**Kick-off: radio-controlled coupe that stands up as a robot**

Our retail customers want a radio-controlled toy coupe that changes into a standing robot and back on command from the handset. The robot drives on wheels and need not walk. It is for children from 8 years, who play on hard indoor floors. We plan 200,000 a year on our own assembly line, where no toy may need fitting or adjusting by hand.

**Size and mass**
- Car: at most 260 long, 120 wide and 80 mm high, over mirrors and aerial.
- Robot: 170 to 210 mm tall, at most 190 mm wide. It needs a head and two arms with fists. Each arm must stand at least 25 mm further out than in the car.
- Mass: at most 450 g, ready to play.

**Play**
- Change of form: at most 2.5 s each way. Either form must hold with the current off.
- Drive: at least 0.35 m/s on the level, and turning on the spot in both forms.
- Supply: 3.7 V nominal, at a mean draw of 2.5 W, for at least 0.5 h. The energy store comes out for charging.
- Control: our existing 2.4 GHz handset, which is a separate article.

**Handling**
- Children will push the robot shut by hand. That must not break the drive.
- They will also pick the car up by its bonnet and hold it level. It must stay shut.
- A knocked arm gives way and comes back.
- If something is caught in the moving parts, the drive switches itself off within 5 s.

**Standards**
- EN 71-1 and EN IEC 62115. The battery compartment opens only with a tool, and its fastener stays with the cover.

Processes, materials and suppliers are open. Please come back with a layout, the loads behind it, and a plain list of what is met and what still has to be tested.

**Design reasoning**

## What has to rise, and how hard it is

The robot must be at least 170 mm tall and the car at most 80 mm high, so the body has to unfold. I keep everything heavy in a base on the floor: motors, cell, board and rear body. Bonnet, doors and roof become chest, arms and back.

Estimated moving masses are 31 g for the chest, 46 g for both arms, 22 g for roof and head, and 18 g for legs and stay. Chest and arms rise about 112 mm, the roof 66 and the legs 54. The work is 9.81 × (0.077 × 0.112 + 0.022 × 0.066 + 0.018 × 0.054) = 0.11 J. Over a crank stroke of 94° (1.64 rad) that is a mean of 0.07 N m. The start is worse, at an estimated 0.12 N m.

Two hand loads matter more. A car held level by its bonnet puts an estimated 0.39 N m on the crank. A child who forces the robot shut puts on whatever the mechanism will bear.

## Choices that set the layout

| Question | Chosen | Alternative | Why it loses |
|---|---|---|---|
| What moves the figure | One crank and linked hinges | A motor each for legs, chest and roof | Two more motors of 17 g, carried 110 mm up, add 0.037 J, a third more work; leads would cross hinges |
| How the arms spread | Parallel bars, so the door does not turn | Door hinged at its front, on the chest | At 190 mm overall width a 128 mm door opens only 22°; a fist 15 mm from the hinge moves 6 mm, not 25 |
| What carries the nose | Castor | Two fixed wheels | See "Turning on the spot" |
| How a form is held | Worm | Spur gears only | 0.39 N m back through 343:1 is 1.1 mN m at the motor, which needs current |

## From 68 mm to 190 mm

The leg panel turns 90° about an ankle pin 13 mm above the floor. Its neck hinge, 108.5 mm away, ends 121.5 mm up. The chest hangs between neck and roof and stays within 6° of level. Its cowl hinge ends at 158.5 mm, and the front tongue of the roof stands another 31 mm above that. The head sits under this tongue, so it is hidden in the car.

Two curved links on the lift's output shaft carry the roof pin on a radius of 33 mm. A stay from the same pin to the knees pulls the legs up. Standing, the leg panel stops against ribs on the deck. As a car, the links land on ribs of the tray. Cams on the links press two limit switches before the ends.

## A lift that locks, and a clutch that lets go

A size-130 motor drives a single-start worm, a 28-tooth wheel and two spur stages: 28 × 3.4 × 3.6 = 343:1. The worm's lead angle is atan(1.57 / (π × 6)) = 4.8°, so friction above about 0.08 locks it. Greased teeth may come near that, so the hold is to be tested. Friction also wastes most of the torque. The motor stalls at 2 mN m, and 0.002 × 343 × 0.23 gives 0.16 N m at the crank. The rated point is 0.085 N m at 60°/s.

The start needs 0.12, which is above the rating. The arm spring is compressed in the car, and helps with an estimated 0.07 at that moment.

Because the worm locks, hand force would go straight into the teeth. A face clutch on the output shaft limits it. It has 18 ridges with 45° flanks under a coil spring. On the crests the spring gives 59 N at a mean radius of 5.7 mm, or 0.34 N m without friction. Greased friction should raise the slip to about 0.45. That lies above the 0.39 of the bonnet lift, though not by much.

The last gear stage sees the whole slip torque: 0.45 / 0.009 = 50 N on a tooth. The gear slides back in a slip, which leaves about 7 mm of face width in mesh. At module 0.5 and form factor 0.3, that is 48 MPa. Acetal yields near 65, but the notch at the root and repeated slips lower what it bears; that has still to be worked out. If one link takes all the torque, the 2.5 mm hexagon shaft sees 5.3 × 450 / 2.5³ = 153 MPa, and normalised C45 yields in shear near 200.

## Arms that spread and give way

Two bars a side, 36.5 mm long, swing from 8° to 84° from the car's length. The door moves out by 36.5 × (sin 84° − sin 8°) = 31 mm. A slider in the chest, with slots at 45°, swings the rear bars in 11 mm of travel. A spring pushes it to spread the arms, and a crank pin on the roof pushes it back. So a knock from the front only folds the arms back against the spring. A push from behind meets a stop. The spring gives 6.2 N with the doors shut and 1.3 N with them spread.

## Turning on the spot

The visible front wheels belong to the arms and cannot steer. Each rear wheel therefore has its own motor, through 3 × 2.5 × 2.67 = 20:1. At 250 rpm a 33 mm tyre runs at 0.43 m/s. Rated torque of 0.01 N m gives 0.6 N a wheel. Stalled, a wheel could push 1.8 N, so the tyres slip first.

As a car, the nose puts about 2.2 N on a point 86.5 mm ahead of the axle. Fixed wheels there would scrub with 0.3 × 2.2 × 86.5 = 57 N mm. The rear tyres carry 1.4 N and give 0.75 × 1.4 × 41 = 43 N mm. The toy would not turn, so a castor with 7 mm of trail carries the nose. Two narrow wheels on the ankle pin hang 1.2 mm clear and carry only at a threshold or when the toy leans.

The half axles are 2 mm steel. With 20 N pressed on one tyre, 6.5 mm outside its bearing, they see 20 × 6.5 / 0.785 = 166 MPa.

## Pieces for 200,000 a year

At an assumed 30 s a shot, one cavity makes 200,000 pieces in about 1,700 hours, so moulding suits every shaped piece. It asks for even walls (mostly 1.6 mm in shells, 1.3 in gearboxes), draft, and hinge holes that slides can draw.

| Pieces | Material | Process |
|---|---|---|
| Bonnet, roof, doors, forearms, chest frame, deck, rear body, spoiler | ABS | Injection moulding |
| Tray, battery lid, grille, rims, running wheels | ABS | Injection moulding |
| Leg panel, head | ABS, silver paint | Injection moulding |
| Curved links, stay, arm bars | PA6-GF30, for stiffness and press fits | Injection moulding |
| Gearbox cases and covers | PA6 | Injection moulding |
| Gears, worm, clutch, slider, castor | Acetal, as they slide | Injection moulding |
| Tyres | TPE | Injection moulding, stretched over the rims |
| Hinge pins, half axles | Steel C10C | Cold-formed wire, knurled |
| Long roof pin | Steel 23MnB4, hardened | Cold-formed wire, knurled |
| Output shaft of the lift | Steel C45 hexagon | Sawn |
| Two springs | Spring steel | Coiled |
| Board | FR4 | Assembled board |

Bought: three motors, a protected 14500 cell, switches, speaker, connectors, gear shafts, 36 tapping screws of one size and a few other small fasteners.

## Wires that never cross a hinge

Every motor and switch sits in the base, so no lead flexes as the toy changes form. Motors, supply, limit switches and speaker each have their own connector series or pole count, so a lead fits only sockets of its own kind. Two motor leads, or the two limit switch leads, can still be swapped, which a function test must catch. The cell plugs into a flying lead in its bay and is charged outside the toy.

## Building it, and getting back in

1. Each drive motor goes into its case half, and its pinion is pressed on while the motor's tail is still open to an anvil.
2. Both gearboxes are greased and closed, then screwed into the tray with the board. The links are pressed on.
3. Deck and rear body are screwed on from below.
4. The figure is built separately. The ankle pin and the roof pin join it to the base.
5. Castor, cell and lid go in from below.

Gear centres and switch positions are moulded in, so nothing is adjusted. Through the lid a user can reach only the cell and its plug. The figure's pins are pressed and not meant to come out.

## Against the brief

- **Car size:** met; about 235 × 107 × 68 mm, with mirrors (at most 260 × 120 × 80).
- **Robot size:** met; 190 mm tall (170 to 210), 169 wide (at most 190), arms 31 mm further out (at least 25).
- **Mass:** met on estimate. The pieces add up to about 370 g (at most 450), more than the first estimate of 330.
- **Change in 2.5 s:** about 1.8 s calculated, with a slow last part (79° at 60°/s, then 0.5 s at half power); to be tested on a low cell. Without the arm spring the start exceeds the motor's rating.
- **Holding without current:** not shown. The worm should hold up to the clutch's slip, but greased friction is reckoned at 0.08, just where it begins to lock. A thicker worm with a smaller lead angle has to be worked out, then tested with grease in the teeth.
- **Speed:** met by calculation, 0.43 m/s (at least 0.35).
- **Turning in both forms:** to be tested, as are hard starts as a robot. If it rears up, the controller must raise the power more slowly.
- **Run time:** met on nominal capacity; 0.5 Ah × 3.7 V / 2.5 W = 0.74 h (at least 0.5).
- **Handset:** the board carries a 2.4 GHz receiver; pairing to be tested.
- **Forcing and bonnet lift:** to be tested. The margin of 0.45 over 0.39 N m depends on grease, and a brisk lift or a weak spring can use it up. Before release the clutch needs a stronger spring, and the gear teeth and output shaft must be reckoned again for it.
- **Knocked arm:** missed. It gives way to a knock from the front, but from behind it meets a rigid stop; its return on 1.3 N is to be tested. Before release, that stop must be made to yield on a spring of its own, with the slider free to follow the bars, which the roof's crank pin and the end of the slider's guide slot prevent. The force and place of that spring, a way for the slider's prongs to pass or push back the pin, and room for a longer travel of the slider in the chest frame have still to be worked out; the model does not have this change yet. The spread arms may then stand less firmly, and their return from behind is to be tested too.
- **Jam:** the controller is to cut the lift after 3 s; to be tested. A cut-off for a blocked wheel motor isn't in the design yet; the board needs current sensing for it.
- **No adjusting:** intended, but not proven. The gear centres have only 0.05 mm of play; their tolerances and those of the press fits must be added up, and a pilot run must confirm them.
- **Standards:** conformity is still open; the lid has a captive M2 screw. Drop and electrical tests are still to be done.

The main trade-off is ground clearance. The tray runs 2.2 mm above the floor and the ankle wheels 1.2 mm. On a deep rug these wheels carry, and the toy steers badly.

design.py (build123d, millimetres) builds the pieces and their assembly, and ends with product, the parts list, where each made piece names the folder of its shop programs. Its other words: bodies: what moves as one, the first standing still; joins: how the copies of a body hold; joints: a tree, each at 0 in the pose drawn; stops: copies that meet at the end of a range; loops: pins that close a linkage; couples: gears, screws, belts and cables; followers: pushed along until they touch; rolls: how it runs on the floor; springs: their two ends; cables: drawn only; order: each copy with the way it comes from, and how far; show: about six seconds of the product at work; along: threaded on before the wire is fixed; yearly: how many are made in a year; spec: the ratings, loads, sizes and flows of such a product; drives: what moves each axis. Part 1 of 4:

FILE: design.py
"""Radio-controlled toy coupe that stands up as a robot.

x runs across the toy and y toward its tail, from the rear axle. The body panels are drawn where they lie in
the car; the linkage then carries them into the robot form, in which the assembly stands.
"""

import cmath
import math
from collections import namedtuple
from functools import cache

from build123d import *


# ---------------------------------------------------------------- common sizes
WALL = 1.6  # of shells
CASE_WALL = 1.3  # of gearboxes
DRAFT = 1
RIB_DRAFT = 0.6
SEAM_DRAFT = 0.8  # of the joint between deck and rear body
EDGE_LEAN = 3  # of a tall edge along which a mould's halves part, so that they shut on a slope
CORNER, RIB_ROOT = WALL / 2, WALL / 4  # radius of an inside corner between walls, and at the foot of a rib or boss
SEAM = 0.7  # between panels that move
PIN = 2  # wire of all round pins and shafts
PIN_HEAD, PIN_HEAD_H, PIN_POINT, LONG_POINT = 3.2, 0.7, 0.25, 0.45  # a pin that goes through several eyes has the long point
LEAD_IN = 0.4
GATE_ROOM = 0.3  # a gate's scar lies so far behind a face that runs
SHORT_PIN, BAR_PIN, ARM_PIN, SPINDLE, HALF_AXLE = 5.5, 10, 10.5, 12.5, 26  # lengths
NECK_PIN, CRANK_PIN, LONG_PIN, ANKLE_PIN = 24, 31, 58.5, 77  # of those that go from side to side
RUN, CLOSE_RUN = 2.2, 2.1  # hole in which a pin turns; the same in the linkage and the castor, which are greased
GRIP, STIFF_GRIP = 1.97, 1.98  # hole into which a knurled pin is pressed; the same in glass-filled nylon
EYE = 5.4  # across an eye round a pin
SCREW, SCREW_L, SCREW_HEAD, SCREW_HEAD_H = 2.2, 6.5, 4.2, 1.8  # ISO 7049 ST2.2
PILOT, PILOT_DEPTH, CLEAR, BOSS, COUNTERBORE = 1.8, 6, 2.5, 4.4, 4.9

# ---------------------------------------------------------------- axes, as (y, z) in the car
TYRE_D, TYRE_W, TYRE_X = 33, 11.5, 35
REAR_AXLE = (0, TYRE_D / 2)
SHOW_AXLE = (-144, 18.5)  # the show wheels hang 2 clear of the floor; the play of an arm takes up to 1 of that
ANKLE = (-74, 13)  # leg panel and running wheels on the base
NECK = (-182.5, 11.5)  # chest on the leg panel
COWL = (-131.5, 43.5)  # roof on the chest
ROOF_PIN = (-47, 60)  # curved links and stay on the roof
CRANK = (-16.5, 47)  # output shaft of the lift
KNEE = (-106, 24)  # stay on the leg panel
LIFT = 94  # the crank's swing from car to robot

# The arm linkage lies in a plane that dips toward the nose, so the doors sink as they spread. Places in it are (x, v).
ARM_ORIGIN, ARM_DIP = (-152, 28), 8
BAR_L, BAR_H, BAR_T, BAR_EYE, BAR_PLAY = 36.5, 5.4, 3, 5, 0.15
BAR_DROP = 2.2  # each bar falls toward its eye, so that the forearm passes under the roof's edge
BAR_ARCH, BAR_CRANK = [(3, 0, 10), (18, 0.9, 40), (30, -BAR_DROP, 8)], [(14, 0, 20), (23, -BAR_DROP, 10)]  # front and rear bar: along it and up
BAR_PIVOTS = ((26, 0), (22, 10))
BAR_SHUT = 8  # angle of the bars to the car's length when the doors are shut
BAR_TAIL = 10  # on the front bar; it meets the cup of a frame screw when the arm is spread
# Each bar turns by a tall hub on a post of the chest frame, whose tip stands in a socket of the hood
POST_D, POST_H, POST_PLAY, BAR_HUB, BAR_HUB_H, HOOD_RIB = 3.1, 13.4, 0.1, 5.6, 9.7, 1.1
# The forearm's two shelves, the wall that joins them behind the rear bar, and the skin over the pins' points
SHELF_T, SHELF_BACK, SHELF_CAP = 2.2, (2.9, 4.4), 0.7
CAM_PIN, CAM_PIN_R, CAM_SLANT, CAM_PLAY = 2.6, 6.3, 45, 0.1  # pin under the rear bar, and the slot that pushes it
THROW = 11  # of the roof's crank pin, which drives the slider
PRONG_X, ROOF_LUG_X, TOWER_X = (11.1, 13), (13.3, 15.8), (16.1, 18.8)
NECK_X, NECK_LUG_X, NECK_NOSE = (6.5, 9), (9.3, 12), (4, 7)  # each lug's nose slopes between these heights over its pin
FRAME_T = 1.5
DOOR_SEAT_X = 32.65  # the shut door's wheel well lies against the frame
FRAME_PLAN = [
    (0, -33.5), (12, -33.5), (13, -27), (24, -16, 2), (DOOR_SEAT_X, -4.5, 1), (DOOR_SEAT_X, 3, 1), (25.8, 8.3), (25.8, 13.2, 2),
    (20.8, 14), (20.8, 25.5), (16.1, 25.5), (16.1, 10), (10.8, 10), (10.8, 17, 1)
]
FRAME_SCREWS, FRAME_CUP_H = ((17, 4.5), (8, -20)), 4.2  # the first pair stands between the bars' posts and the cowl hinge
GUIDES, GUIDE_SLOT = (0.5, 11.5), 4.7  # the two bosses on which the slider runs
SLIDER_TOP, SLIDER_T = -1.7, 1.6
SLIDER_PLAN = [
    (4.6, -19.6, 1), (4.6, 13.3, 1), (24.8, 12.6, 2), (32, 20, 2), (31.7, 23.4, 2), (28.5, 26.4, 2), (14.5, 26.4), (13.5, 29.2),
    (4.6, 29.2), (4.6, 30.5, 1)
]
# Two ribs under the slider, as (v, depth), keep the spring from bowing it; its tongue has a lead-in over the leg panel
SLIDER_RIB, SLIDER_RIB_T, SLIDER_LEAD_IN = [(-16.5, 0), (-11, 2.4), (24, 2.4), (28.5, 0)], 1.2, 2.4
PRONG_H, PRONG_FOOT, PRONG_TOP = 16.4, 5, 1.8
# The arm spring gives 6.2 N with the doors shut and 1.3 N with them spread. It also takes 0.07 N m off the start of the lift
ARM_SPRING_D, ARM_SPRING_WIRE, ARM_SPRING_FREE, ARM_SPRING_COILS, ARM_SPRING_SHUT = 6, 0.55, 27, 13, 13
ARM_SPRING_SEAT, ARM_SPRING_PLAY = -2.4, 0.25
SPRING_LUG_T, SPRING_LUG_H, SPRING_LUG_PLAY, SPRING_RAMP = 3.6, 5.1, 0.1, (2.4, 4.2)  # the ramp's width and height

# ---------------------------------------------------------------- the skin
# Bonnet rows: y, half width, top of the flank, shoulder, foot and edge of the bulge, height in the middle.
BONNET = [
    (-200, 43, 20, (37, 26), (15, 28), (11, 28.8), 30),
    (-188, 43.4, 26, (38, 33), (16, 36.5), (12, 37.5), 38.8),
    (-176, 44.3, 31, (39, 39.4), (18, 42.3), (14, 43.6), 44.8),
    (-164, 45.8, 34, (39.5, 43.4), (20, 46), (15.5, 47.6), 48.6),
    (-152, 46.9, 36, (40, 45.8), (22, 48), (16.5, 50), 51),
    (-140, 47, 37.5, (40.5, 47.4), (23, 49.2), (17, 51.4), 52.4),
    (-128, 46.8, 38.5, (41.5, 48.3), (24, 50), (18, 52), 53),
    *[(y, 46.8, 38.5, (42, 48.6), (24, 50.3), (18, 52.2), 53.2) for y in range(-116, -30, 12)],
]
BONNET_BOWS = (0, 0.1, 0.025, 0, 0.015)
# Nose rows: z, y in the middle, the corner, y where the corner's facet has reached x = 50, how far the inside lies lower.
NOSE = [
    (2, -195.5, (41.5, -180.5), -160, 0),
    (14.8, -195, (41, -179.5), -160, 0.8),
    (16.5, -193.3, (40, -176), -159, 0.8),
    (31, -193.3, (40, -176), -159, 0.3),
    (35, -190.8, (39.5, -175), -159, 0.4),
    (44, -182, (38, -170), -156, 0.4),
    (60, -165, (36, -158), -146, 0.4),
]
NOSE_BOW = 0.035
# Cabin rows: y, half width at the belt, top of the side glass, edge of the roof, height in the middle.
BELT, TUMBLEHOME = 49, 0.62
CABIN = [
    (-135, 39, 39.5, (41, 41.5), 48),
    (-120, 39, 44, (38.2, 46.6), 54.5),
    (-105, 39, 51.5, (33.6, 54.2), 60.2),
    (-90, 38.9, 59, (28.8, 61.7), 65),
    (-75, 38.7, 62.7, (26.3, 65.2), 67.5),
    (-60, 38.3, 63.5, (25.4, 66), 68),
    (-45, 37.8, 63.2, (25.2, 65.7), 67.6),
    (-30, 37.2, 61.3, (25.6, 63.7), 65.7),
    (-15, 36, 57.8, (26.5, 60.3), 62.5),
    (0, 34, 52.3, (28, 54.9), 57.3),
    (15, 32, 46, (30, 48.6), 51),
]
CABIN_BOWS = (0.015, 0.13, 0.025)
# Haunch rows: y, half width, top of the flank, shoulder, height in the middle.
HAUNCH = [
    (-48, 46.2, 38, (40.5, 47.6), 50),
    (-36, 46.2, 39, (39.8, 49.8), 52),
    (-24, 46.5, 40, (39.2, 52.2), 54),
    (-12, 46.8, 40.5, (38.8, 54), 55.8),
    (0, 46.9, 40.5, (38.6, 54.8), 56.6),
    (12, 46.7, 40.5, (38.5, 54.3), 56.3),
    (24, 46, 40, (38, 52.6), 55),
    (36, 45, 39, (37, 50), 53),
    (48, 44, 38, (36, 47), 50),
]
HAUNCH_BOWS = (0, 0.08, 0.015)
# Tail rows, as those of the nose
TAIL = [
    (-3, 36.6, (40, 31.5), 24, 0), (28, 36, (39.5, 31), 23.5, 0), (29.5, 35.3, (39.3, 30.4), 23, 0),
    (44, 34.8, (38.5, 29.8), 21, 0.3), (70, 25, (29, 18.5), -3.5, 0.3)
]
TAIL_BOW = 0.03
# Door rows: y, half width, height of the rising crease, top of the flank, x at the belt.
DOOR = [
    (-176, 43.6, 14, 33, 40),
    (-161, 46, 14, 35, 41),
    (-146, 47.1, 14, 38.5, 42),
    (-131, 46.9, 14, 39, 42.6),
    (-116, 46.3, 15, 39, 42.8),
    (-101, 46, 18, 39, 42.8),
    (-86, 46, 23, 39, 42.6),
    (-71, 46.1, 28, 39.3, 42.2),
    (-56, 46.3, 32, 39.6, 41.8),
    (-41, 46.4, 35, 40, 41.4),
]

# ---------------------------------------------------------------- chest
HOOD_FOOT, HOOD_END = 9, -135.2
HOOD_ARCH = [(-171.4, HOOD_FOOT), (-169.6, 21, 20), (-160.5, 34.5, 20), (-146, 40.2, 20), (HOOD_END, 39.8)]
COWL_LINE = [(9.3, -163), (13.2, -159.3), (13.6, -141.4), (17, -141.6), (27, -136.6, 30), (37, -131.3), (40.3, -129.4)]  # hatch and cowl
GRILLE = [(0, 23), (15, 23.2), (16.5, 23.9), (33.5, 23.7, 1), (38, 19, 0.5), (16.5, 17.4), (15, 16.9), (0, 16.9)]
GRILLE_FLANGE, GRILLE_SUNK, GRILLE_T = 1, 0.5, 1.3
GRILLE_GROOVES, GRILLE_GROOVE_H = (
    [(0, 18.6), (15, 18.6), (16.5, 19.1), (33.5, 20.2)], [(0, 21.2), (15, 21.4), (16.5, 22), (32, 22.2)]
), 1.2
LAMP = [(19, 35.6), (25, 31.8), (37.4, 33.9), (38.4, 38), (28, 36.9)]
LAMP_BAR = [(22.6, 35), (25.6, 33), (36.4, 34.8), (36.8, 36.5), (35.4, 35.6), (26.2, 34.2), (24.8, 35.2)]
LAMP_DEPTH = 0.65
BROW_LINE = [(0, 33.4), (12, 34.1), (20.6, 35.2)]  # from lamp to lamp
VENT = [(22.5, 13.3), (24.8, 11.2), (36.6, 11.4), (38.4, 13.4)]
VENT_SURROUND = [(19.8, 14.2), (23.6, 10.9), (37.6, 11), (38.9, 14.2)]
VENT_BACK = [(21.4, 10.5), (38.4, 10.5), (38.4, 19), (21.4, 19)]
PLATE = [(0, -196.2), (8.2, -194.6), (9, -186)]  # number plate on the bumper
PLATE_TOP = 16.2
LIP = [(0, -198), (9, -197.3, 6), (13.8, -195), (14.5, -186)]
LIP_TOP = 11.8
BONNET_LINE = [(0, -186.5), (22, -179.3, 25), (35, -164.4, 25), (38.3, -133)]
SCOOPS = [[(23.5, -160), (32, -165.5), (33.5, -148), (25, -150.5)], [(24.5, -146), (34.2, -144), (35, -135), (26, -140)]]
SCOOP_DEPTH, LINE_W, LINE_DEPTH = 0.55, 0.7, 0.3

# ---------------------------------------------------------------- roof and head
ROOF_EDGE = [(40.3, -128.6), (40.3, -122), (38.9, -115), (38.6, -46.2), (28.3, -44), (28.3, -32.5, 2), (0, -30)]
WINDSCREEN = [(0, -121.5), (20, -119.3, 50), (32.3, -111.5, 2), (25, -85, 1.5), (0, -86.5)]
SIDE_GLASS = [(-98, 51), (-47.5, 51.5), (-45.5, 61.8), (-72, 61.6, 12), (-91, 56.5, 3)]  # as (y, z)
GLASS_DEPTH = 0.55
WINDOW_LINE = [(-46.5, 63.1), (-72.5, 62.9, 12), (-92, 57.7, 3), (-103, 50.2)]  # as (y, z)
FIN, FIN_W = [(-41, 66), (-40, 67.2), (-33, 67.7, 1), (-31.6, 65)], 1.8  # aerial on the roof
LINK_X, LINK_HUB_X = (22.8, 25.8), 15.2
ROOF_EYE_X, ROOF_PIN_END = 26.1, 29  # inner face of the roof's lugs for the long pin, and the floor of its seat
CRANK_PIN_X = ROOF_LUG_X[1] - PIN_HEAD_H  # the seat of its head
HATCH_T, HATCH_X, HATCH_ROOT = 2.2, 22, -133  # the hatch is thicker than the roof, as it stands free
HEAD_FOOT, HEAD_SCREW, HEAD_PEG, HEAD_SEAT = -129, -125.6, -153, 45  # along the hatch, and their height in the car
HEAD_PEG_D, HEAD_PEG_FROM, HEAD_PEG_L = 3, 3, 6.5  # cemented in the crown

# ---------------------------------------------------------------- arms
DOOR_FOOT, DOOR_WALL = 7, 2.1
DOOR_REAR = [(-134.5, 47.5), (-100, 48.3), (-45.6, 48.4), (-42.6, 40), (-43, 14), (-42, DOOR_FOOT)]
WELL_R, WELL_X = 17.6, (32.8, 41)  # wheel well: its radius inside, its inner face, and its joint with the door
DOOR_LINE = [(-113, 49), (-115.5, 38), (-116.5, 10.5)]
HANDLE = [(-62, 43, 0.6), (-50, 43.2, 0.6), (-50, 44.8, 0.6), (-62, 44.6, 0.6)]
DOOR_STRAKE = [(-47, 13), (-115, 12.6), (-115, 13.8), (-47, 16.5)]
FENDER_STRAKE = [(-117.6, 12.6), (-123, 12.4), (-117.6, 16)]
FENDER_VENT = [(-122.5, 24), (-120, 27), (-120, 36), (-121.5, 35)]
BLISTER = [(-88, DOOR_FOOT + 0.1), (-62, DOOR_FOOT + 0.1), (-66, 10.5), (-82, 10.5)]
DOOR_TAB, DOOR_TAB_PROUD = [(-169.8, 15), (-167.8, 15), (-166.6, 22), (-168.2, 22)], 1.3
MIRROR = [(-101.4, 49, 1.4), (-96.8, 48.7, 0.6), (-96.8, 53, 1), (-100.6, 52.7, 1.8)]
MIRROR_X, MIRROR_TAPER = (43, 49, 52, 53.4), (0, 0.12, 0.45, 1.1)
MIRROR_STALK = [(-100.9, 42.5), (-97.1, 42.5), (-97, 49.8), (-101, 49.8)]
BRACKET_X = (36.4, 38)  # the forearm's plate
BRACKET = [(-128, 11.4), (-93.3, 11.4), (-93.3, 27, 2), (-99.5, 31), (-99.5, 43.3), (-103.6, 43.3), (-135, 38.6), (-135, 34.2)]
FOREARM, FOREARM_X, FOREARM_FACET = [(-126.5, 12), (-94, 12), (-94, 26), (-126.5, 26)], 33.4, 35
FOREARM_PANELS = ((-114.8, -110.8), (-109.8, -105.4))
ARM_SCREWS = ((-119, 19), (-101.2, 19))
# As the chest comes down, a hook on each forearm lands on a ramp on the sill, which draws the door home against the arm spring.
# The door is then held at three points: outward by this catch, inward by the chest frame in front and by the deck behind
HOOK_X, HOOK_Y, HOOK_Z = (31.9, 33.3), (-94.8, -89.8), (11.4, 18.4)
CATCH, CATCH_Y = [(32.2, 6.5), (38.4, 6.5), (38.3, 16.3), (37.9, 16.3), (34.6, 13.4), (33.35, 11.2), (32.25, 11.2)], (-92.6, -88.2)
FIST, FIST_X = [(-159.5, 9.5, 1.5), (-150, 9.5, 1), (-150, 25, 1), (-157.5, 25, 2.5)], 30
FINGERS, FINGER_H, FINGER_PITCH = 4, 2.9, 3.6
CUFF_D, CUFF_X = 11, 29.3
WRIST, WRIST_X = [(-138, 9, 1), (-128, 9, 1), (-129, 24, 1.5), (-138, 24, 1)], 30.2
SHOW_BEARING_X = 30.1

# ---------------------------------------------------------------- base
FLOOR, TRAY_T = 3.8, 1.6  # top of the tray, on which deck and rear body stand
SLOT_X = (25.7, 31.9)  # in which ankle bars and running wheels turn
SILL_X = 38.6
TOE = [(-116, -3), (-115.8, 5.8), (-107.5, 8.3), (-82, 13.9), (-81, -3)]
TOE_CUT = [(18.5, -118), (28, -118), (28, -109.5)]
TREADS = ([(14.5, -91), (23.5, -91), (14.5, -104)], [(14.5, -113), (18.5, -114), (22.5, -110.5), (18.5, -107.5)])
RELIEF = 0.5  # of treads, straps and louvres
TOE_BAR = [(0, -124.6), (14.6, -124.6, 0.8), (14.6, -118), (19, -116), (19, -92), (0, -92)]
TOE_BAR_TOP = 6
TAB_Y, TAB_W, TAB_TOP = (-124.3, -122.3), 12.6, 21.5
TAB_LINE = 12.5
TAB_ROOT, TAB_STEP = -120.4, 16.45  # the leg panel lies on this step behind the tab when the toy is a car
HEEL_STOP_X = (24, 25.4)  # and stands against these ribs when it is a robot
TOE_BLOCK = [(-107.8, -3), (-107.3, 10.8, 1), (-105.8, 12.2, 1), (-96, 16.5, 2), (-86, 16.5), (-85, -3)]
TOE_BLOCK_PLAN = [(0, -109), (5.2, -109), (10.6, -102.4), (10.6, -80)]
INSTEP, INSTEP_X = [(-107.2, -3), (-107, 8.1), (-100, 10.9), (-90, 11.8), (-84, 13), (-83, -3)], 12.6  # between toe block and toes
FOOT = [(-90, -3), (-88, 26, 3), (-83, 28.5, 3), (-76, 29), (-75, -3)]
SHIN = [(-81, -3), (-80, 34, 9), (-74.5, 40.6, 6), (-54, 40.6), (-53, -3)]
APRON = [
    (-93.5, -3), (-90.2, 16), (-88.8, 24.5, 3.5), (-85.5, 28.4, 3), (-81, 28.2), (-78.5, 26.2), (-62, 26.2), (-56.6, 37),
    (-56.2, 42), (-51, 42), (-50, -3)
]
ROLLER = [(-90.6, 13), (-90.2, 27, 3), (-86, 29.6, 3), (-80.5, 29.2, 1), (-79.5, 25), (-86, 25)]
ROLLER_RIBS, ROLLER_PITCH, ROLLER_RIB_W = 7, 3.2, 2.1
FOOT_X, SHIN_X, APRON_X, TOE_BLOCK_X = 11.8, 11.2, 13.2, 9.3
SHIN_STRAP = [(-80.6, 28), (-80.5, 34.3, 9.5), (-74.8, 41.1, 6.5), (-66, 41.1), (-66, 39.5), (-78, 28)]
SHIN_STRAPS = ((12.6, 14.6), (16, 21), (22.4, 24.2))
FOOT_STRAP = [(-88.6, 20.5), (-88.4, 26.4, 3), (-83.3, 29.1, 3), (-79, 29.5), (-79, 27), (-86, 20.5)]
FOOT_LOUVRES = ((16, 23.5), -88.4, 11.8, (21, 18.5, 16))  # x from and to, y of the wall behind, foot, tops
BOX_LOUVRES = ((32.4, 37.5), -60.1, 25.6, (40, 36, 32))
APRON_STEPS = ((-61.3, 29.5), (-60, 32), (-58.7, 34.5))
TUNNEL, TUNNEL_X = [(-76, -3), (-75.5, 24), (-52, 24), (-51.5, -3)], 16  # under the apron, for the wires
BUTTON_Y, BUTTON_D, BUTTON_TOP = -70, 9.5, 31.5
SILL = [
    (-106, -3), (-105.8, 7), (-89.2, 7.4), (-88.6, 19, 4), (-85.5, 21.8), (-83.5, 24.4, 3), (-79, 26.3, 4), (-54, 26.5), (-53, -3)
]
SILL_STEPS = ((-103.5, 0.7, 9), (-101.5, 1.6, 10.6))  # front, set back from the sides, top
SILL_PEG, SILL_PEG_W, SILL_PEG_TOP = (33.8, -65.5), 2.4, 32.4  # behind each ankle bar
CABIN_FRONT, CABIN_SHELF, DECK_END = -60.6, 46.5, -42.2
DECK_PLAN = [(0, -56), (10.6, -56), (11.8, CABIN_FRONT), (39.6, CABIN_FRONT), (44.5, -57.5), (44.5, -20)]
DECK_SIDE = [(43.4, -3), (42.6, 36), (37.2, CABIN_SHELF)]
DECK_FLANGE_X, DECK_FLANGE_Y = 41.5, -42.9  # foot of the tapered flange inside each rear edge
DECK_WELL = [(0, -53.8), (16, -53.8), (20, -56.6, 3), (27.2, -56.6, 3), (27.2, -30)]  # open above the lift
SKIRT, SKIRT_X = [(-59, FLOOR), (-40, FLOOR), (-40, 6.3), (-57, 6.3)], (42, 45)
SIDE_PANEL, SIDE_PANEL_X, SIDE_PANEL_FOOT = (-56.5, -46.5), 42.65, 15.5
BODY_FRONT = [(70, -42), (41.5, -42), (39.3, -45.4), (29, -41.6), (29, -31, 2), (0, -28.5)]
REAR_ARCH_R, ARCH_LIP, ARCH_PROUD, ARCH_CROWN = 19, 2.2, 0.6, 18.3  # the arch's legs lean in to this half width
BODY_SILL = [(-44, 0), (-19, 0), (-19, 8), (-33, 9), (-35.5, 21), (-37, 21), (-38, 8), (-44, 7)]
BODY_RETURN = [(41.9, -43), (48, -43), (48, -40.2), (41.9, -40.2)]  # closes the step behind the deck
BODY_BEVEL_X, BODY_BEVEL = 46.1, 30  # a bevel on the front edge starts here at the foot, and widens upward
REAR_GLASS_DEPTH, SAIL_WALL = 1.1, 2.4
REAR_GLASS = [(0, -40), (29, -40), (28, -16, 8), (22, -7.5, 6), (0, -6)]
QUARTER_GLASS = [(-42.4, 53), (-40.8, 60.6), (-30, 59.2, 2), (-29.5, 56.5, 2)]  # as (y, z)
TAIL_LIFT = 6.5  # lower edge of the rear bumper
SPOILER = [(0, 26, 58.4), (12, 25.7, 58.3), (24, 24.8, 57.7), (34.5, 23, 56.6)]  # x, middle of the chord, top
SPOILER_CHORD, SPOILER_T, SPOILER_FOOT, SPOILER_SEAT = 8.5, 2.2, (29, 23.5), 53.4
TRAY_PLAN = [
    (0, -113), (19, -113), (24.5, -108), (24.5, -104), (37, -104, 1), (37, -59), (42, -59, 1), (42, -15, 1), (33.8, -15),
    (33.8, 18), (42.8, 18, 1), (42.8, 26.4, 2), (30, 31.5, 10), (0, 33.5)
]
RUNNER_SLOT = [(25.7, -88), (31.9, -88), (31.9, -62), (25.7, -62)]
DECK_SCREWS, DECK_POST, DECK_BOSS_TOPS = ((18.2, -68), (34.5, -51)), 32, (39.6, 45.5)
BODY_SCREWS, BODY_POST = ((36.5, -36), (38.6, 22.5)), 37
TOWER_D = 7.5
CELL_D, CELL_L, CELL_X, CELL_AT = 14.4, 52, -27.5, (-21, 11.2)  # size 14500 with its protection
BAY_X, BAY_Y, BAY_W, BAY_TOP, BAY_WALL, CELL_ROOM = (-28, 31), (-33.3, -13.2), 15.6, 18.6, 1.4, 53.9  # takes the longest cell, 53
LID_T, LID_PLAY, LID_SCREW_X, LID_CUP_TOP, LID_TAB_W, LID_TAB_L = 1.4, 0.2, -33.5, 6.2, 8, 1.8
# The lid's screw, ISO 7045 M2 x 6, goes into a brass insert, and a retaining washer keeps it on the lid
LID_THREAD, LID_SCREW_L, LID_SEAT, INSERT_D, INSERT_L, RETAINER, RETAINER_ROOM = 2, 6, 4, 3, 4, (4.4, 1.92, 0.5), 0.8
# The cell plugs into a flying lead of 80 mm. Both halves of the JST RCY pair lie beside it, and lift out of the bay
RCY_PLUG, RCY_SOCKET, RCY_MATED, RCY_PITCH, RCY_AT = (16.6, 4, 6.9), (14.3, 2.5, 5), 24, 2.5, (-18, -31, 7.3)
PLUG_ROOM_TOP, LEAD_HOLE, LEAD_HOLE_D, TIE_W = 11, (28.9, -17.2), 2.2, 2.5
POWER_SWITCH, POWER_SEAT, POWER_SLOT, POWER_PLAY, POWER_POCKET = (0, -60.4), 6.4, (9, 4), 0.15, 4.5  # the lever ends inside the tray
POWER_SIZE, POWER_LEVER, POWER_TRAVEL, POWER_PITCH = (12.7, 6.9, 8), (4, 3, 4), 4, 4.7
SPEAKER_AT, SPEAKER_D, SPEAKER_H, SPEAKER_MAGNET, SPEAKER_TAB = (0, -1), 20, 2.4, (11, 4), (2, -7.4)
SOUND_HOLE, SOUND_RINGS = 1.6, ((0, 1), (3.4, 6), (6.8, 12))  # radius and count
RUNNER_X, CHEEK_X = (28, 31.5), (26, 27.7)
# The toy steers by its rear wheels alone, so a castor under the toe block carries the nose. It swivels with 0.2 N at its roller,
# and the tyres give 0.4 N there. The running wheels carry at a threshold, or when the toy leans
RUNNER_R, CASTOR_AT, CASTOR_TRAIL, ROLLER_D, ROLLER_W, ROLLER_HUB = 11.8, (0, -93.5), 7, 9, 5, 3.4
CASTOR_HUB, CASTOR_Z, CASTOR_WEB, CASTOR_CHEEK_X, SPINDLE_SEAT = 4.2, (3.05, 10.6), 8.2, (2.7, 5.05), 2.9
CASTOR_ROOM = [(0, 0), (12.3, 0), (12.1, 5.8), (11, 7.9), (8.6, 9.5), (0, 9.5)]  # (r, z) of all that it sweeps

# ---------------------------------------------------------------- wheels
RIM_D, RIM_SEAT, RIM_WALL, RIM_LIP = 27.4, 26, 1.2, 1
FLANGE_D, FLANGE_T, TYRE_STRETCH = 28.4, 1, 0.6  # the tyre is stretched over the rim, and snaps over its flange
TYRE_KEY = (1.6, 1.2, 2.6)  # ribs behind the flange that drive the tyre
SPOKES, SPOKE_T, SPOKE_SUNK, HUB_D, HUB_DEPTH = 5, 2.2, 0.4, 4.4, 11.7
SPOKE = [(1.5, 1.3), (6.2, 1.1), (12.1, 3.9), (12.5, 2.6), (7.6, 0)]  # one half of a forked spoke
TREAD_BLOCKS, TREAD_DEPTH, SIPE_W, SIPE_L = 40, 0.45, 0.7, 3

# ---------------------------------------------------------------- drives, all
MODULE, PRESSURE, BACKLASH, CENTRE_PLAY, SHIFT = 0.5, 20, 0.06, 0.05, 0.3
MOTOR_D, MOTOR_FLATS, MOTOR_L, MOTOR_CAP, MOTOR_TABS, MOTOR_TAB_X = 20.1, 15.1, 25, 5, 3, 6.6  # size 130
MOTOR_BOSS, MOTOR_BOSS_H, MOTOR_SHAFT_L = 6.1, 1.6, 9
MOTOR_SHAFT_GRIP, AXIAL_PLAY = 1.95, 0.2  # pinions and worm are pressed on the knurled ends of the motors' shafts
PINION_Z, CLUSTER_Z, AXLE_Z = 10, (30, 12), 32  # 20 : 1 to each rear wheel
PINION_W, CLUSTER_W, AXLE_W, AXLE_HUB = 5, (2.2, 4), 3, 4.6
FIRST_SHAFT, DRIVE_SHAFT_X, DRIVE_SHAFT_L, LIFT_SHAFT_L = (18.5, 25.6), 13.9, 14, 18
MOTOR_FACE, BLOCK_X, COVER_X = 16, 17.3, 27.3
FIRST_X, SECOND_X, AXLE_GEAR_X = 17.9, 20.8, 23.6
DRIVE_CASE = [(-10.4, 6.1, 8), (30.2, 6.1, 6), (30.2, 45.2, 6), (3, 45.2, 3), (-10.4, 24, 9)]
CRADLE, CRADLE_R, CRADLE_WALL, WIRE_SLOT = (20.6, 15.6), 4.6, 1.1, 7
DRIVE_SCREWS, DRIVE_EARS = ((6.2, 42.2), (7.6, 8.7)), ((31.2, -6.6, 11), (31.2, 20, 11))
EAR_W, EAR_T, AXLE_BOSS_X, AXLE_END = 6.4, 1.6, 34.3, 40.5
WHEEL_Z, MIDDLE_Z, OUTPUT_Z = (28, 10), (34, 10), 36  # with the single-start worm, 343 : 1 to the crank
MIDDLE_WAY, WHEEL_WAY = 215, 141  # directions from shaft to shaft
WORM_D, WORM_L, WORM_FOOT, WORM_PLAY, LIFT_MOTOR_FACE = 6, 10.5, 40.2, 0.02, 37.2
LIFT_X, LIFT_SHAFT_X, LIFT_WASHER_X = 13.7, -8.2, -11.5  # half width inside the lift's case; where its shafts and its spring start
WHEEL_X, MIDDLE_X, OUTPUT_X = (-1.3, 1.3, 7.4), (-4, 4, 7.2), (-2.2, 0.6, 3.6)  # faces of the three wheels
# The last stage bears the clutch's torque: its roots are round, and the output gear's rim reaches back past the spring's seat
ROOT_R, OUTPUT_BACK = 0.25, -3.8
OUTPUT_ROOM_D, OUTPUT_ROOM_X = 19.3, 5.4  # relief in the middle shaft's boss, for the output gear as it slides back
# Two ribs from wall to wall brace the bosses of the gear shafts, so that the teeth stay in mesh while the clutch slips
LIFT_RIB_T, LIFT_RIB_X = 0.95, 7.8  # at the root; the crests in the left half, while those in the right lie level with the relief
LIFT_RIBS = ((WHEEL_WAY, -10, 22.2), (90, -14, 17))  # through the middle shaft: direction, from, to
LIFT_CASE = [  # behind the motor
    (-35.2, 25.6, 1.5), (-21, 25.6, 1.5), (-18, 33.5, 1), (-5.3, 33.5, 3), (-5.3, 58.2, 11), (-24, 58.2, 8), (-38.5, 56.6, 10)
]
HEX, HEX_GRIP, HEX_GRIP_X, HEX_L = 2.5, 2.45, (-6, 8), 51.6  # the clutch disc is pressed on the shaft over this stretch
CLUTCH_D, CLUTCH_T, CLUTCH_HUB, CLUTCH_SLEEVE, JOURNAL_X, JOURNAL_PLAY = 13.4, 2.4, 4.9, 6.9, (-12.6, 11), 0.1
CLUTCH_TEETH, CLUTCH_TOOTH, CLUTCH_BORE = 18, (1.4, 0.3, 0.55), 9.8  # flanks of 45 degrees; a slip costs one step of 20
CLIP_GROOVE, CLIP_D, CLIP_T, SHIM = 5, 11, 0.7, (13, 7)  # DIN 6799 and DIN 988
# 53 N, and 59 N on the crests. With silicone grease (friction 0.08) the clutch slips at 0.45 N m: a child can force it, but it
# holds the 0.39 N m of a car that is held level by its bonnet, and 5 N at the robot's neck
SPRING_D, SPRING_WIRE, SPRING_FREE, SPRING_COILS, SPRING_SKIRT = 9.7, 1.2, 13.4, 3, (12.6, 10.2, 7.8)
WASHER_T = 0.5
LIFT_SCREWS = ((-36, 59.2), (-12.5, 30.8), (-32.4, 23.1))
LIFT_EARS = ((18.2, -45, 21), (18.2, -25.5, 26.5))
CAM_R, CAM_RISE, CAM_GAP, CAM_RAMP = 4, 1.85, 0.4, 46  # a switch trips 0.8 in, is pressed 1.45, and bottoms at 2.1
LIMIT_SIZE, LIMIT_PITCH, LIMIT_PLUNGER, LIMIT_FREE, LIMIT_STROKE = (12.8, 6.5, 5.8), 6.5, -1.5, 7.2, 2.1
LIMIT_FOOT, LIMIT_TERMINALS, LIMIT_TERMINAL_L = 1.5, (-5.08, 0, 5.08), 3.5
LINK_W, LINK_REST_Y, LINK_PATH = 6, -40.5, [(-22.3, 23.85, 4.5), (-41.7, 23, 6), (-47, 31.7, 20)]  # the curved link between crank and roof
STAY_W, STAY_T, STAY_PATH = 5.2, 4, [(8, 6, 8), (10, 17.4, 4), (25, 17, 20), (46, 10, 40)]  # along and above the line of its pins
STAY_BAR, STAY_BAR_D, STAY_BAR_W, KNEE_X = (9.8, 16.2), 4, 22, (8.6, 11)
BOARD_Z, BOARD_T, BOARD_SCREW, BOARD_EDGE = 47.2, 1.2, (31.8, 13.3), 5
BOARD_PLAN = [
    (0, BOARD_EDGE), (28, BOARD_EDGE, 1), (28, 9.7, 1), (35.3, 9.7, 1), (35.3, 16.7, 1), (28, 16.7, 1), (28, 27.8, 2), (0, 27.8)
]
# A socket is `ends` wider than its row of pins, which lies `row` behind its mouth; its plug goes `grip` in and stands `out`.
Series = namedtuple("Series", "pitch ends deep high row pin tail hole grip out")
PH = Series(2, 3.9, 7.6, 4.8, 6.25, 0.5, 2.6, 0.75, 4.85, 2)  # JST PH, side entry
PICOBLADE = Series(1.25, 3, 5.5, 3.5, 4.45, 0.32, 2.3, 0.5, 3, 1)  # Molex 53048 and 51021
SOCKET_WALL = 0.6
# Each kind of lead has its own series or number of poles, and like plugs have like pin-outs. A middle pole stays empty.
MOTOR_PORT, SUPPLY_PORT, SWITCH_PORT, SPEAKER_PORT = (PH, 2), (PH, 3), (PICOBLADE, 3), (PICOBLADE, 2)
PORTS = {
    "car switch": (-17.5, SWITCH_PORT), "left motor": (-10.5, MOTOR_PORT), "lift motor": (-3.5, MOTOR_PORT),
    "supply": (4.5, SUPPLY_PORT), "right motor": (12.5, MOTOR_PORT), "robot switch": (19.5, SWITCH_PORT),
    "speaker": (-24.5, SPEAKER_PORT)
}
WIRE_D, WIRE_BEND = 0.8, 2.7

# ---------------------------------------------------------------- the figure, drawn upright
# A limb is a relief on a flat back. Its rows are: z, x from, x to, y of the front.
LEG_BACK = -64.4
LIMBS = [
    [(41.7, 8.8, 26, -75.3), (45, 8.6, 26.2, -75.3), (49.5, 9, 26, -74.3)],  # foot
    [(45, 11.5, 24.5, -72.8), (55, 9.3, 27, -75.6), (64, 9, 28, -76.2), (72, 10.5, 28, -74.3), (80, 14, 26.5, -70)],  # shin
    [  # thigh
        (57, 7.2, 19, -72), (66, 7.2, 22, -72.3), (75, 6.6, 25, -72), (83, 3, 27.8, -72.4), (91, 2, 25.5, -72.2),
        (99, 2, 22, -69.8)
    ],
]
TRUNK = [
    [(74.6, -5, 5, -72.3), (81, -8, 8, -73.4), (88, -13, 13, -74), (95, -14, 14, -73.5), (101, -12, 12, -71)],  # pelvis
    [(94, -21, 21, -69.8), (101, -21.3, 21.3, -70.3), (105.5, -25, 25, -71.3), (110, -27, 27, -72), (115, -26.5, 26.5, -72.3)],  # belly
]
# Armour plates follow the limb under them: how far each stands proud, and its outline as (x, z).
ARMOUR = [
    [  # foot: toe cap, tongue, ankle guards
        (1.3, [(12.6, 42.2), (21.4, 42.2), (19.6, 45), (14.4, 45)]),
        (0.8, [(14.6, 44.6), (19.4, 44.6), (19.4, 48.6), (14.6, 48.6)]),
        (0.9, [(8.7, 42.4), (11.8, 42.4), (11.8, 48.8, 3), (8.7, 48.8)]),
        (0.9, [(22.4, 42.4), (25.6, 42.4), (25.6, 48.8), (22.4, 48.8, 3)]),
    ],
    [  # shin: guard, its diamond and stud, knee plate and knob, calf louvres, inner strip
        (1.1, [(17, 50), (21.5, 50.2), (23.6, 61.3), (23.4, 73), (21.6, 78), (17.6, 72.2), (12.6, 62), (15.8, 57)]),
        (1.9, [(21.8, 75), (18.6, 67.5), (17.4, 61.7), (19.9, 55), (22.7, 63)]),
        (2.5, [(19.4, 63.6, 1.1), (21.8, 63.6, 1.1), (21.8, 66.4, 1.1), (19.4, 66.4, 1.1)]),
        (0.8, [(24.2, 78.6), (26.9, 78.4), (28.2, 67.6), (24.6, 68)]),
        (1.7, [(25.1, 70.6, 1.6), (28.7, 70.6, 1.6), (28.7, 74.8, 1.6), (25.1, 74.8, 1.6)]),
        *[(0.8, [(24.2, z), (27.8, z + 1), (27.8, z + 2.4), (24.2, z + 1.4)]) for z in (54, 56.8, 59.6, 62.4)],
        (0.6, [(12.2, 50.4), (15, 50.4), (14.6, 56), (11.6, 61.4), (10.6, 58)]),
    ],
    [  # thigh: front plate and its rib, outer plate, hip diamond, side ridge, bellows, knee chevrons
        (1.2, [(8.5, 97), (17, 97.6), (19, 93.3), (16.2, 87.3), (14.6, 80.5), (11.7, 83.3), (8, 84.6), (10.2, 92)]),
        (1.9, [(11.2, 96.6), (16.4, 96.6), (14.4, 93), (14.4, 88.2), (12.8, 88), (12.6, 93)]),
        (1.5, [(20.8, 93.4), (24.2, 88.2), (22.8, 80.2), (20.2, 79.4), (15.8, 80.4), (17.8, 88)]),
        (1.1, [(21, 98), (25.2, 93), (25, 88.6), (19.8, 94.2)]),
        (0.8, [(25.2, 88), (27.9, 85.5), (27.2, 80.4), (23.8, 80.8)]),
        *[(0.8, [(11, z), (x, z), (x + 0.8, z + 1.2), (10.4, z + 1.2)]) for x, z in ((15.4, 72.4), (16.6, 74.7), (17.8, 77))],
        (1.3, [(7.7, 78), (14.6, 70), (10, 62), (7.5, 61.2)]),
        (2, [(8.6, 74.5), (12.2, 69.8), (8.9, 64.4)]),
    ],
]
ANKLE_RIVETS = ((10.9, 43.5), (10.9, 45.6), (10.1, 47.5), (23.3, 43.5), (23.3, 45.6), (24.1, 47.5))  # dimples in the ankle guards
# Plates on the middle line give their half at +x.
TRUNK_ARMOUR = [
    [  # pelvis: hip plate, shield, its knob, piston, crotch
        (1.3, [(0, 83.6), (5.4, 80.8), (11.4, 92.2), (8.4, 97), (0, 97)]),
        (
            2.1,
            [
                (0, 85.3), (2.4, 85.2), (5, 82.6), (9.6, 92.2), (7.2, 96.3), (7, 101.6), (5.6, 101.6), (5.4, 96.7), (2.6, 94),
                (0, 93.8)
            ]
        ),
        (2.7, [(0, 90.5), (1.8, 90.5, 1), (1.8, 95.8, 1), (0, 95.8)]),
        (2, [(0, 97.6), (3.6, 97.6, 0.6), (3.6, 99.3, 0.6), (0, 99.3)]),
        (0.9, [(0, 78.6), (3.4, 79), (4.6, 82), (0, 84.4)]),
    ],
    [  # belly: breast plate and its point, cog, ribs with their wedges and studs
        (2.1, [(0, 100.2), (8.5, 106.6), (4, 109), (0, 109)]),
        (2.7, [(0, 102.6), (4.6, 106), (0, 106.4)]),
        (
            1.1,
            [
                (0, 107), (6.2, 107), (7, 109), (5.2, 109.6), (5.8, 111.6), (3.9, 111.4), (3.6, 113.3), (2, 112.4), (1.1, 114),
                (0, 114)
            ]
        ),
        (1.5, [(8, 113.5), (11.8, 104.3), (25.8, 107.4), (26.8, 114.2)]),
        (2.3, [(17.5, 109.3), (25.4, 110.1), (24.8, 113.6)]),
        (2.3, [(13, 107.1, 1.1), (15.4, 107.1, 1.1), (15.4, 109.5, 1.1), (13, 109.5, 1.1)]),
    ],
]
LEG_WEB, LEG_WEB_Y = [(0, 55.8), (4, 54.8), (10, 51.5), (15, 51.5), (15, 60.8), (0, 60.8)], -70.5
ANKLE_BAR, ANKLE_BAR_Y, ANKLE_BAR_WALL = [(26, 26.5), (31.4, 26.5), (31.4, 48, 1.5), (26, 48)], (-76.5, -67), 1.5
ANKLE_BRIDGE, ANKLE_BRIDGE_Y = [(20, 41.8), (27, 41.8), (27, 48.2), (20, 48.2)], -73
ANKLE_CHEEK = [(-76.7, 10.3, 2.7), (-71.3, 10.3, 2.7), (-67, 24), (-67, 28), (-76, 28)]
KNEE_LUG = [(-70, 42.2), (-60.3, 42.3, 2.7), (-60.3, 47.7, 2.7), (-64.5, 49), (-70, 49)]
NECK_CHEEK = [
    (-71.5, 111), (-66, 111), (-66, 114.5), (-72.8, 124.2, 2.7), (-78.2, 124.2, 2.7), (-78.2, 118.8, 2.7), (-71.5, 114.5)
]

# The head is drawn looking toward -y, with the seat of its screw at y = 0.
HEAD_BACK = [(0.2, 34), (2.9, 23), (4.3, 10), (5, -6)]  # (y, z): the underside of the hatch
SKULL = [
    (7.6, -4.6, 4.6, -6), (10.5, -7.4, 7.4, -7), (14.5, -9, 9, -6.6), (19, -10, 10, -7), (24, -10, 10, -7.2),
    (28, -8.8, 8.8, -4.4), (31, -6, 6, -0.6)
]
SKULL_BACK = 7
MASK = [  # brow, its beak and crest, temples, cheeks, jaws, snout
    (1.4, [(0, 18.9), (4.5, 22.4), (8.2, 24.8), (7.6, 26.6), (5.4, 27.2), (4.6, 30.4), (0, 30.6)]),
    (2.2, [(0, 19.8), (4.4, 25), (0, 23.4)]),
    (1.9, [(0, 25), (3.4, 26.8), (3, 29.8), (0, 30)]),
    (0.8, [(3, 20.4), (8.6, 25.6), (9.8, 25.8), (10.5, 21.4), (5.4, 20)]),
    (1.2, [(3.6, 16), (6.4, 13.6), (9.9, 15.4), (10.7, 19.4), (7, 16.9)]),
    (1, [(2, 13.4), (3.2, 15), (7.6, 12.2), (5.4, 9.9), (4, 9.7)]),
    (1.5, [(0, 8), (2.2, 8.2), (3.6, 9.7), (1.6, 13.3), (0, 13)]),
]
FACE_STUDS = [((0, 10.4), 3.8, -9.5), ((0, 15.4), 2.2, -8), ((3.9, 18.2), 2.2, -6.9), ((-3.9, 18.2), 2.2, -6.9)]  # mouth, nose, eyes: place, diameter, front
COLLAR, COLLAR_Y = [(0, -0.6), (9, -0.6), (9, 7.6), (7, 9.4), (0, 9.4)], -6.4
COLLAR_RIBS = (3.4, 6.6)
HEAD_FLANGE = [(-4, -6.2, 2), (4, -6.2, 2), (4, 0), (-4, 0)]
HEAD_GUSSET, HEAD_GUSSET_X = [(-1, -4.6), (-1, 0), (-5.6, 0), (-5.6, -1)], (2.6, 3.9)  # (y, z)


# ---------------------------------------------------------------- drawing aids
def side(x):
    """The plane across the toy at x; sketches on it are (y, z)."""
    return Plane.YZ.offset(x)


def level(z):
    return Plane.XY.offset(z)


def front(y):
    """The plane at y that faces the nose; sketches on it are (x, z)."""
    return Plane.XZ.offset(-y)


def both(*shapes):
    return [copy for shape in shapes for copy in (shape, shape.mirror(Plane.YZ))]


def pairs(places):
    return [(way * x, *rest) for x, *rest in places for way in (1, -1)]


def whole(half):
    """A symmetric outline from its half at +x."""
    return [*half, *((-x, *rest) for x, *rest in reversed(half) if x)]


def across_middle(half):
    """A symmetric path from its half at +x."""
    return [*((-x, *rest) for x, *rest in reversed(half) if x), *half]


def oblong(u0, u1, v0, v1, r=0):
    return [(u0, v0, r), (u1, v0, r), (u1, v1, r), (u0, v1, r)]

def about(at, long, wide, r=0):
    return oblong(at[0] - long / 2, at[0] + long / 2, at[1] - wide / 2, at[1] + wide / 2, r)


def polar(start, length, angle):
    return start[0] + length * math.cos(math.radians(angle)), start[1] + length * math.sin(math.radians(angle))


def bearing(start, end):
    return math.degrees(math.atan2(end[1] - start[1], end[0] - start[0]))


def inset(corners, by):
    """Corners (u, v, radius) moved inward, so that each side moves by `by`."""
    spots = [complex(*corner[:2]) for corner in corners]
    hand = math.copysign(1, sum((a.conjugate() * b).imag for a, b in zip(spots, spots[1:] + spots[:1])))
    moved = []
    for k, (spot, corner) in enumerate(zip(spots, corners)):
        before, after = (step / abs(step) for step in (spot - spots[k - 1], spots[(k + 1) % len(spots)] - spot))
        turn = after / before
        spot += 1j * hand * by * (before + after) / (1 + turn.real)
        radius = max(corner[2] - by * hand * math.copysign(1, turn.imag), 0.2) if corner[2:] and corner[2] else 0
        moved.append((spot.real, spot.imag, radius))
    return moved


def outline(plane, corners, by=0):
    """A closed wire through corners (u, v) or (u, v, radius)."""
    corners = inset(corners, by)
    spots = [complex(u, v) for u, v, _ in corners]
    turns = []
    for k, (spot, (_, _, radius)) in enumerate(zip(spots, corners)):
        back, ahead = spots[k - 1] - spot, spots[(k + 1) % len(spots)] - spot
        half = abs(cmath.phase(ahead / back)) / 2
        reach = min(radius / math.tan(half), 0.48 * abs(back), 0.48 * abs(ahead))
        back, ahead = back / abs(back), ahead / abs(ahead)
        turns.append(
            [spot + back * reach, spot + (back + ahead) * reach / (2 + 2 * math.sin(half)), spot + ahead * reach]
            if reach > 0.001
            else [spot]
        )
    turns = [[plane.from_local_coords((spot.real, spot.imag)) for spot in turn] for turn in turns]
    edges = []
    for turn, following in zip(turns, turns[1:] + turns[:1]):
        edges += [Edge.make_three_point_arc(*turn)] if turn[1:] else []
        edges.append(Edge.make_line(turn[-1], following[0]))
    return Wire(edges)


def lean(height, draft=DRAFT):
    return abs(height) * math.tan(math.radians(draft))


def prism(plane, corners, height, draft=0, by=0):
    """An outline drawn out from its plane; draft narrows it on the way."""
    if draft:
        return Solid.make_loft(
            [outline(plane, corners, by), outline(plane.offset(height), corners, by + lean(height, draft))], ruled=True
        )
    return Solid.extrude(Face(outline(plane, corners, by)), plane.z_dir * height)


def post(plane, at, d, height, draft=0):
    """A round boss or hole that starts with diameter d on a plane."""
    base = Plane(plane.from_local_coords(tuple(at[:2])), z_dir=plane.z_dir * math.copysign(1, height))
    return Solid.make_cone(
        d / 2, d / 2 - lean(height, draft), abs(height), base
    ) if draft else Solid.make_cylinder(d / 2, abs(height), base)


def peg(plane, at, height, d=PIN):
    """A round peg with a lead-in at its tip."""
    shank = post(plane, at, d, height)
    tip = shank.edges().filter_by(GeomType.CIRCLE).sort_by_distance(plane.from_local_coords(tuple(at[:2])))[-1]
    return shank.chamfer(PIN_POINT + 0.05, None, [tip])


def mouth(plane, at, d, way=1):
    """The lead-in of a hole, from a plane inward."""
    return post(plane, at, d + 2 * LEAD_IN, way * (LEAD_IN + 0.1), 45)


def pilot(plane, at, way=1):
    """The hole for a tapping screw, from a plane inward."""
    return post(plane, at, PILOT, way * PILOT_DEPTH, RIB_DRAFT)


def rod(at, d, x0, x1, draft=0):
    """A round along x through (y, z)."""
    return post(side(x0), at, d, x1 - x0, draft)


def slab(x0, x1, y0, y1, z0, z1):
    return Solid.make_box(x1 - x0, y1 - y0, z1 - z0, Plane((x0, y0, z0)))


def blade(profile, x0, x1, parting, draft=RIB_DRAFT, by=0):
    """A side profile between x0 and x1, which thins both ways from the height `parting`."""
    x0, x1, low, high = x0 + by, x1 - by, min(c[1] for c in profile) - 1, max(c[1] for c in profile) + 1
    heights = [low, *([parting] if low + 1.01 < parting < high - 1.01 else []), high]
    shift = [
        (
            abs(z - parting)
            if low + 1 < z < high - 1 or len(heights) > 2
            else (z - parting) * (1 if parting < (low + high) / 2 else -1)
        ) * lean(1, draft)
        for z in heights
    ]
    wedge = [*((x1 - s, z) for s, z in zip(shift, heights)), *((x0 + s, z) for s, z in zip(shift[::-1], heights[::-1]))]
    return (prism(side(x0 - 1), profile, x1 - x0 + 2, by=by) & prism(front(300), wedge, 600)).solid()


def edges_at(shape, *spots):
    """The edge nearest to each spot."""
    return list({min(shape.edges(), key=lambda edge: (edge.center() - Vector(spot)).length): None for spot in spots})


def feet(shape, places, z):
    """The round edges in which bosses at these places stand on the level z."""
    return [
        edge for edge in shape.edges().filter_by(GeomType.CIRCLE)
        if any((edge.arc_center - Vector(x, y, z)).length < 0.01 for x, y, *_ in places)
    ]


def rounded(solid, radius, above):
    """A solid whose edges are rounded where they rise above a height."""
    return solid.fillet(radius, [edge for edge in solid.edges() if edge.bounding_box().max.Z > above + 0.1])


def band(path, width):
    """The outline of a strip along a path of corners (u, v, radius)."""
    spots = [complex(*corner[:2]) for corner in path]
    steps = [(b - a) / abs(b - a) for a, b in zip(spots, spots[1:])]
    edges = {1: [], -1: []}
    for corner, spot, before, after in zip(path, spots, steps[:1] + steps, steps + steps[-1:]):
        turn = after / before
        for hand, edge in edges.items():
            moved = spot + 0.5j * hand * width * (before + after) / (1 + turn.real)
            edge.append((moved.real, moved.imag, corner[2] - hand * math.copysign(width / 2, turn.imag) if corner[2:] else 0))
    return edges[1] + edges[-1][::-1]


def lofted(rows, bows, by=0, ruled=False):
    """A body through rows (plane, corners). Each side is bowed outward by its share in `bows`."""
    wires = []
    for plane, corners in rows:
        spots = [complex(u, v) for u, v, _ in inset(corners, by)]
        hand = math.copysign(1, sum((a.conjugate() * b).imag for a, b in zip(spots, spots[1:] + spots[:1])))
        sides = [
            [a, (a + b) / 2 - 2j * hand * bow * (b - a), b] if bow else [a, b]
            for a, b, bow in zip(spots, spots[1:] + spots[:1], bows)
        ]
        sides = [[plane.from_local_coords((spot.real, spot.imag)) for spot in run] for run in sides]
        wires.append(Wire([Edge.make_bezier(*run) if run[2:] else Edge.make_line(*run) for run in sides]))
    return Solid.make_loft(wires, ruled)


# ---------------------------------------------------------------- the linkage
def meeting(a, reach_a, b, reach_b, near):
    """The point at two given distances from a and b that lies nearer to `near`."""
    apart = math.dist(a, b)
    angle = math.degrees(math.acos((reach_a**2 + apart**2 - reach_b**2) / (2 * reach_a * apart)))
    return min((polar(a, reach_a, bearing(a, b) + hand * angle) for hand in (1, -1)), key=lambda spot: math.dist(spot, near))


def carried(start, end, angle):
    """The move that takes a pivot from start to end, and turns about it."""
    return Pos(0, *end) * Rot(angle, 0, 0) * Pos(0, -start[0], -start[1])


ARM = Pos(0, *ARM_ORIGIN) * Rot(ARM_DIP, 0, 0)


def in_arm_plane(at):
    """(v, height) of a place (y, z) of the car."""
    return tuple((ARM.inverse() * Pos(0, *at)).position)[1:]


def bar_end(pivot, angle, reach=BAR_L):
    return polar(pivot, reach, 90 - angle)


ROOF_CRANK = polar(COWL, THROW, ARM_DIP - 90)


def linkage(lift):
    """Where each link is when the crank has turned by `lift` from the car form; the slider's travel; the bars' angle."""
    pin = polar(CRANK, math.dist(CRANK, ROOF_PIN), bearing(CRANK, ROOF_PIN) - lift)
    knee = meeting(
        ANKLE, math.dist(ANKLE, KNEE), pin, math.dist(KNEE, ROOF_PIN),
        polar(ANKLE, math.dist(ANKLE, KNEE), bearing(ANKLE, KNEE) - lift)
    )
    leg = bearing(ANKLE, knee) - bearing(ANKLE, KNEE)
    neck = polar(ANKLE, math.dist(ANKLE, NECK), bearing(ANKLE, NECK) + leg)
    cowl = meeting(
        neck, math.dist(NECK, COWL), pin, math.dist(COWL, ROOF_PIN), polar(neck, math.dist(NECK, COWL), bearing(NECK, COWL))
    )
    chest = bearing(neck, cowl) - bearing(NECK, COWL)
    roof = bearing(cowl, pin) - bearing(COWL, ROOF_PIN)
    travel = THROW * math.sin(math.radians(chest - roof))
    push = math.sin(math.radians(BAR_SHUT - CAM_SLANT)) + travel * math.cos(math.radians(CAM_SLANT)) / CAM_PIN_R
    moves = {
        "crank": carried(CRANK, CRANK, -lift),
        "leg": carried(ANKLE, ANKLE, leg),
        "stay": carried(KNEE, knee, bearing(knee, pin) - bearing(KNEE, ROOF_PIN)),
        "chest": carried(NECK, neck, chest),
        "roof": carried(COWL, cowl, roof),
    }
    return moves, travel, CAM_SLANT + math.degrees(math.asin(push))


def centres(teeth_a, teeth_b):
    return MODULE * (teeth_a + teeth_b) / 2 + CENTRE_PLAY


def meshed(at_a, teeth_a, phase_a, at_b, teeth_b):
    """The angle of a tooth of wheel b, when wheel a has one at phase_a."""
    way = bearing(at_a, at_b)
    return way + 180 + 180 / teeth_b - (phase_a - way) * teeth_a / teeth_b


SECOND_SHAFT = meeting(FIRST_SHAFT, centres(CLUSTER_Z[1], CLUSTER_Z[0]), REAR_AXLE, centres(CLUSTER_Z[1], AXLE_Z), (0, 40))
DRIVE_MOTORS = {way: polar(FIRST_SHAFT, centres(PINION_Z, CLUSTER_Z[0]), -90 * way) for way in (1, -1)}  # the lower one drives the left wheel
MIDDLE_SHAFT = polar(CRANK, centres(OUTPUT_Z, MIDDLE_Z[1]) - CENTRE_PLAY, MIDDLE_WAY)  # the journals' play opens this mesh enough
WHEEL_SHAFT = polar(MIDDLE_SHAFT, centres(MIDDLE_Z[0], WHEEL_Z[1]), WHEEL_WAY)
WORM_Y = WHEEL_SHAFT[0] - centres(WHEEL_Z[0], WORM_D / MODULE)
LIMIT_AT = (CRANK[0] - LIMIT_PLUNGER, CRANK[1] - CAM_R - CAM_GAP - LIMIT_FREE)


# ---------------------------------------------------------------- bodies of the skin; `by` sets them in
@cache
def bonnet(by=0):
    rows = [(front(y), whole([(w + 0.3, -6), (w - 0.7, flank), *creases, (0, top)])) for y, w, flank, *creases, top in BONNET]
    return lofted(rows, (*BONNET_BOWS, *BONNET_BOWS[::-1], 0), by)


@cache
def cabin(by=0):
    rows = [
        (front(y), whole([*((w - TUMBLEHOME * (z - BELT), z) for z in (min(38, glass - 7.5), glass)), edge, (0, top)]))
        for y, w, glass, edge, top in CABIN
    ]
    return lofted(rows, (*CABIN_BOWS, *CABIN_BOWS[::-1], 0), by)


@cache
def haunch(by=0):
    rows = [(front(y), whole([(w + 0.5, -6), (w - 0.5, flank), shoulder, (0, top)])) for y, w, flank, shoulder, top in HAUNCH]
    return lofted(rows, (*HAUNCH_BOWS, *HAUNCH_BOWS[::-1], 0), by)


def car_end(rows, bow, far, by):
    rows = [
        (level(z - drop * by), whole([(56, far), (56, y - 0.6 * (corner[1] - y)), corner, (0, middle)]))
        for z, middle, corner, y, drop in rows
    ]
    return lofted(rows, (0, 0, bow, bow, 0, 0, 0), by, ruled=True)


@cache
def nose(by=0):
    return car_end(NOSE, NOSE_BOW, -110, by)


@cache
def tail(by=0):
    return car_end(TAIL, TAIL_BOW, -60, by)


@cache
def flank(by=0):
    """The skin of the left door and its fender."""
    rows = [
        (
            front(y),
            [
                (w + 0.3, 0), (w + 0.3, 9.3), (w - 0.9, 11.5), (w - 0.1, crease), (w - 0.5, top), (x, 48.4), (x - 1, 56),
                (20, 56), (20, 0)
            ]
        )
        for y, w, crease, top, x in DOOR
    ]
    return lofted(rows, (0, 0, -0.02, 0, 0.06, 0, 0, 0, 0), by)
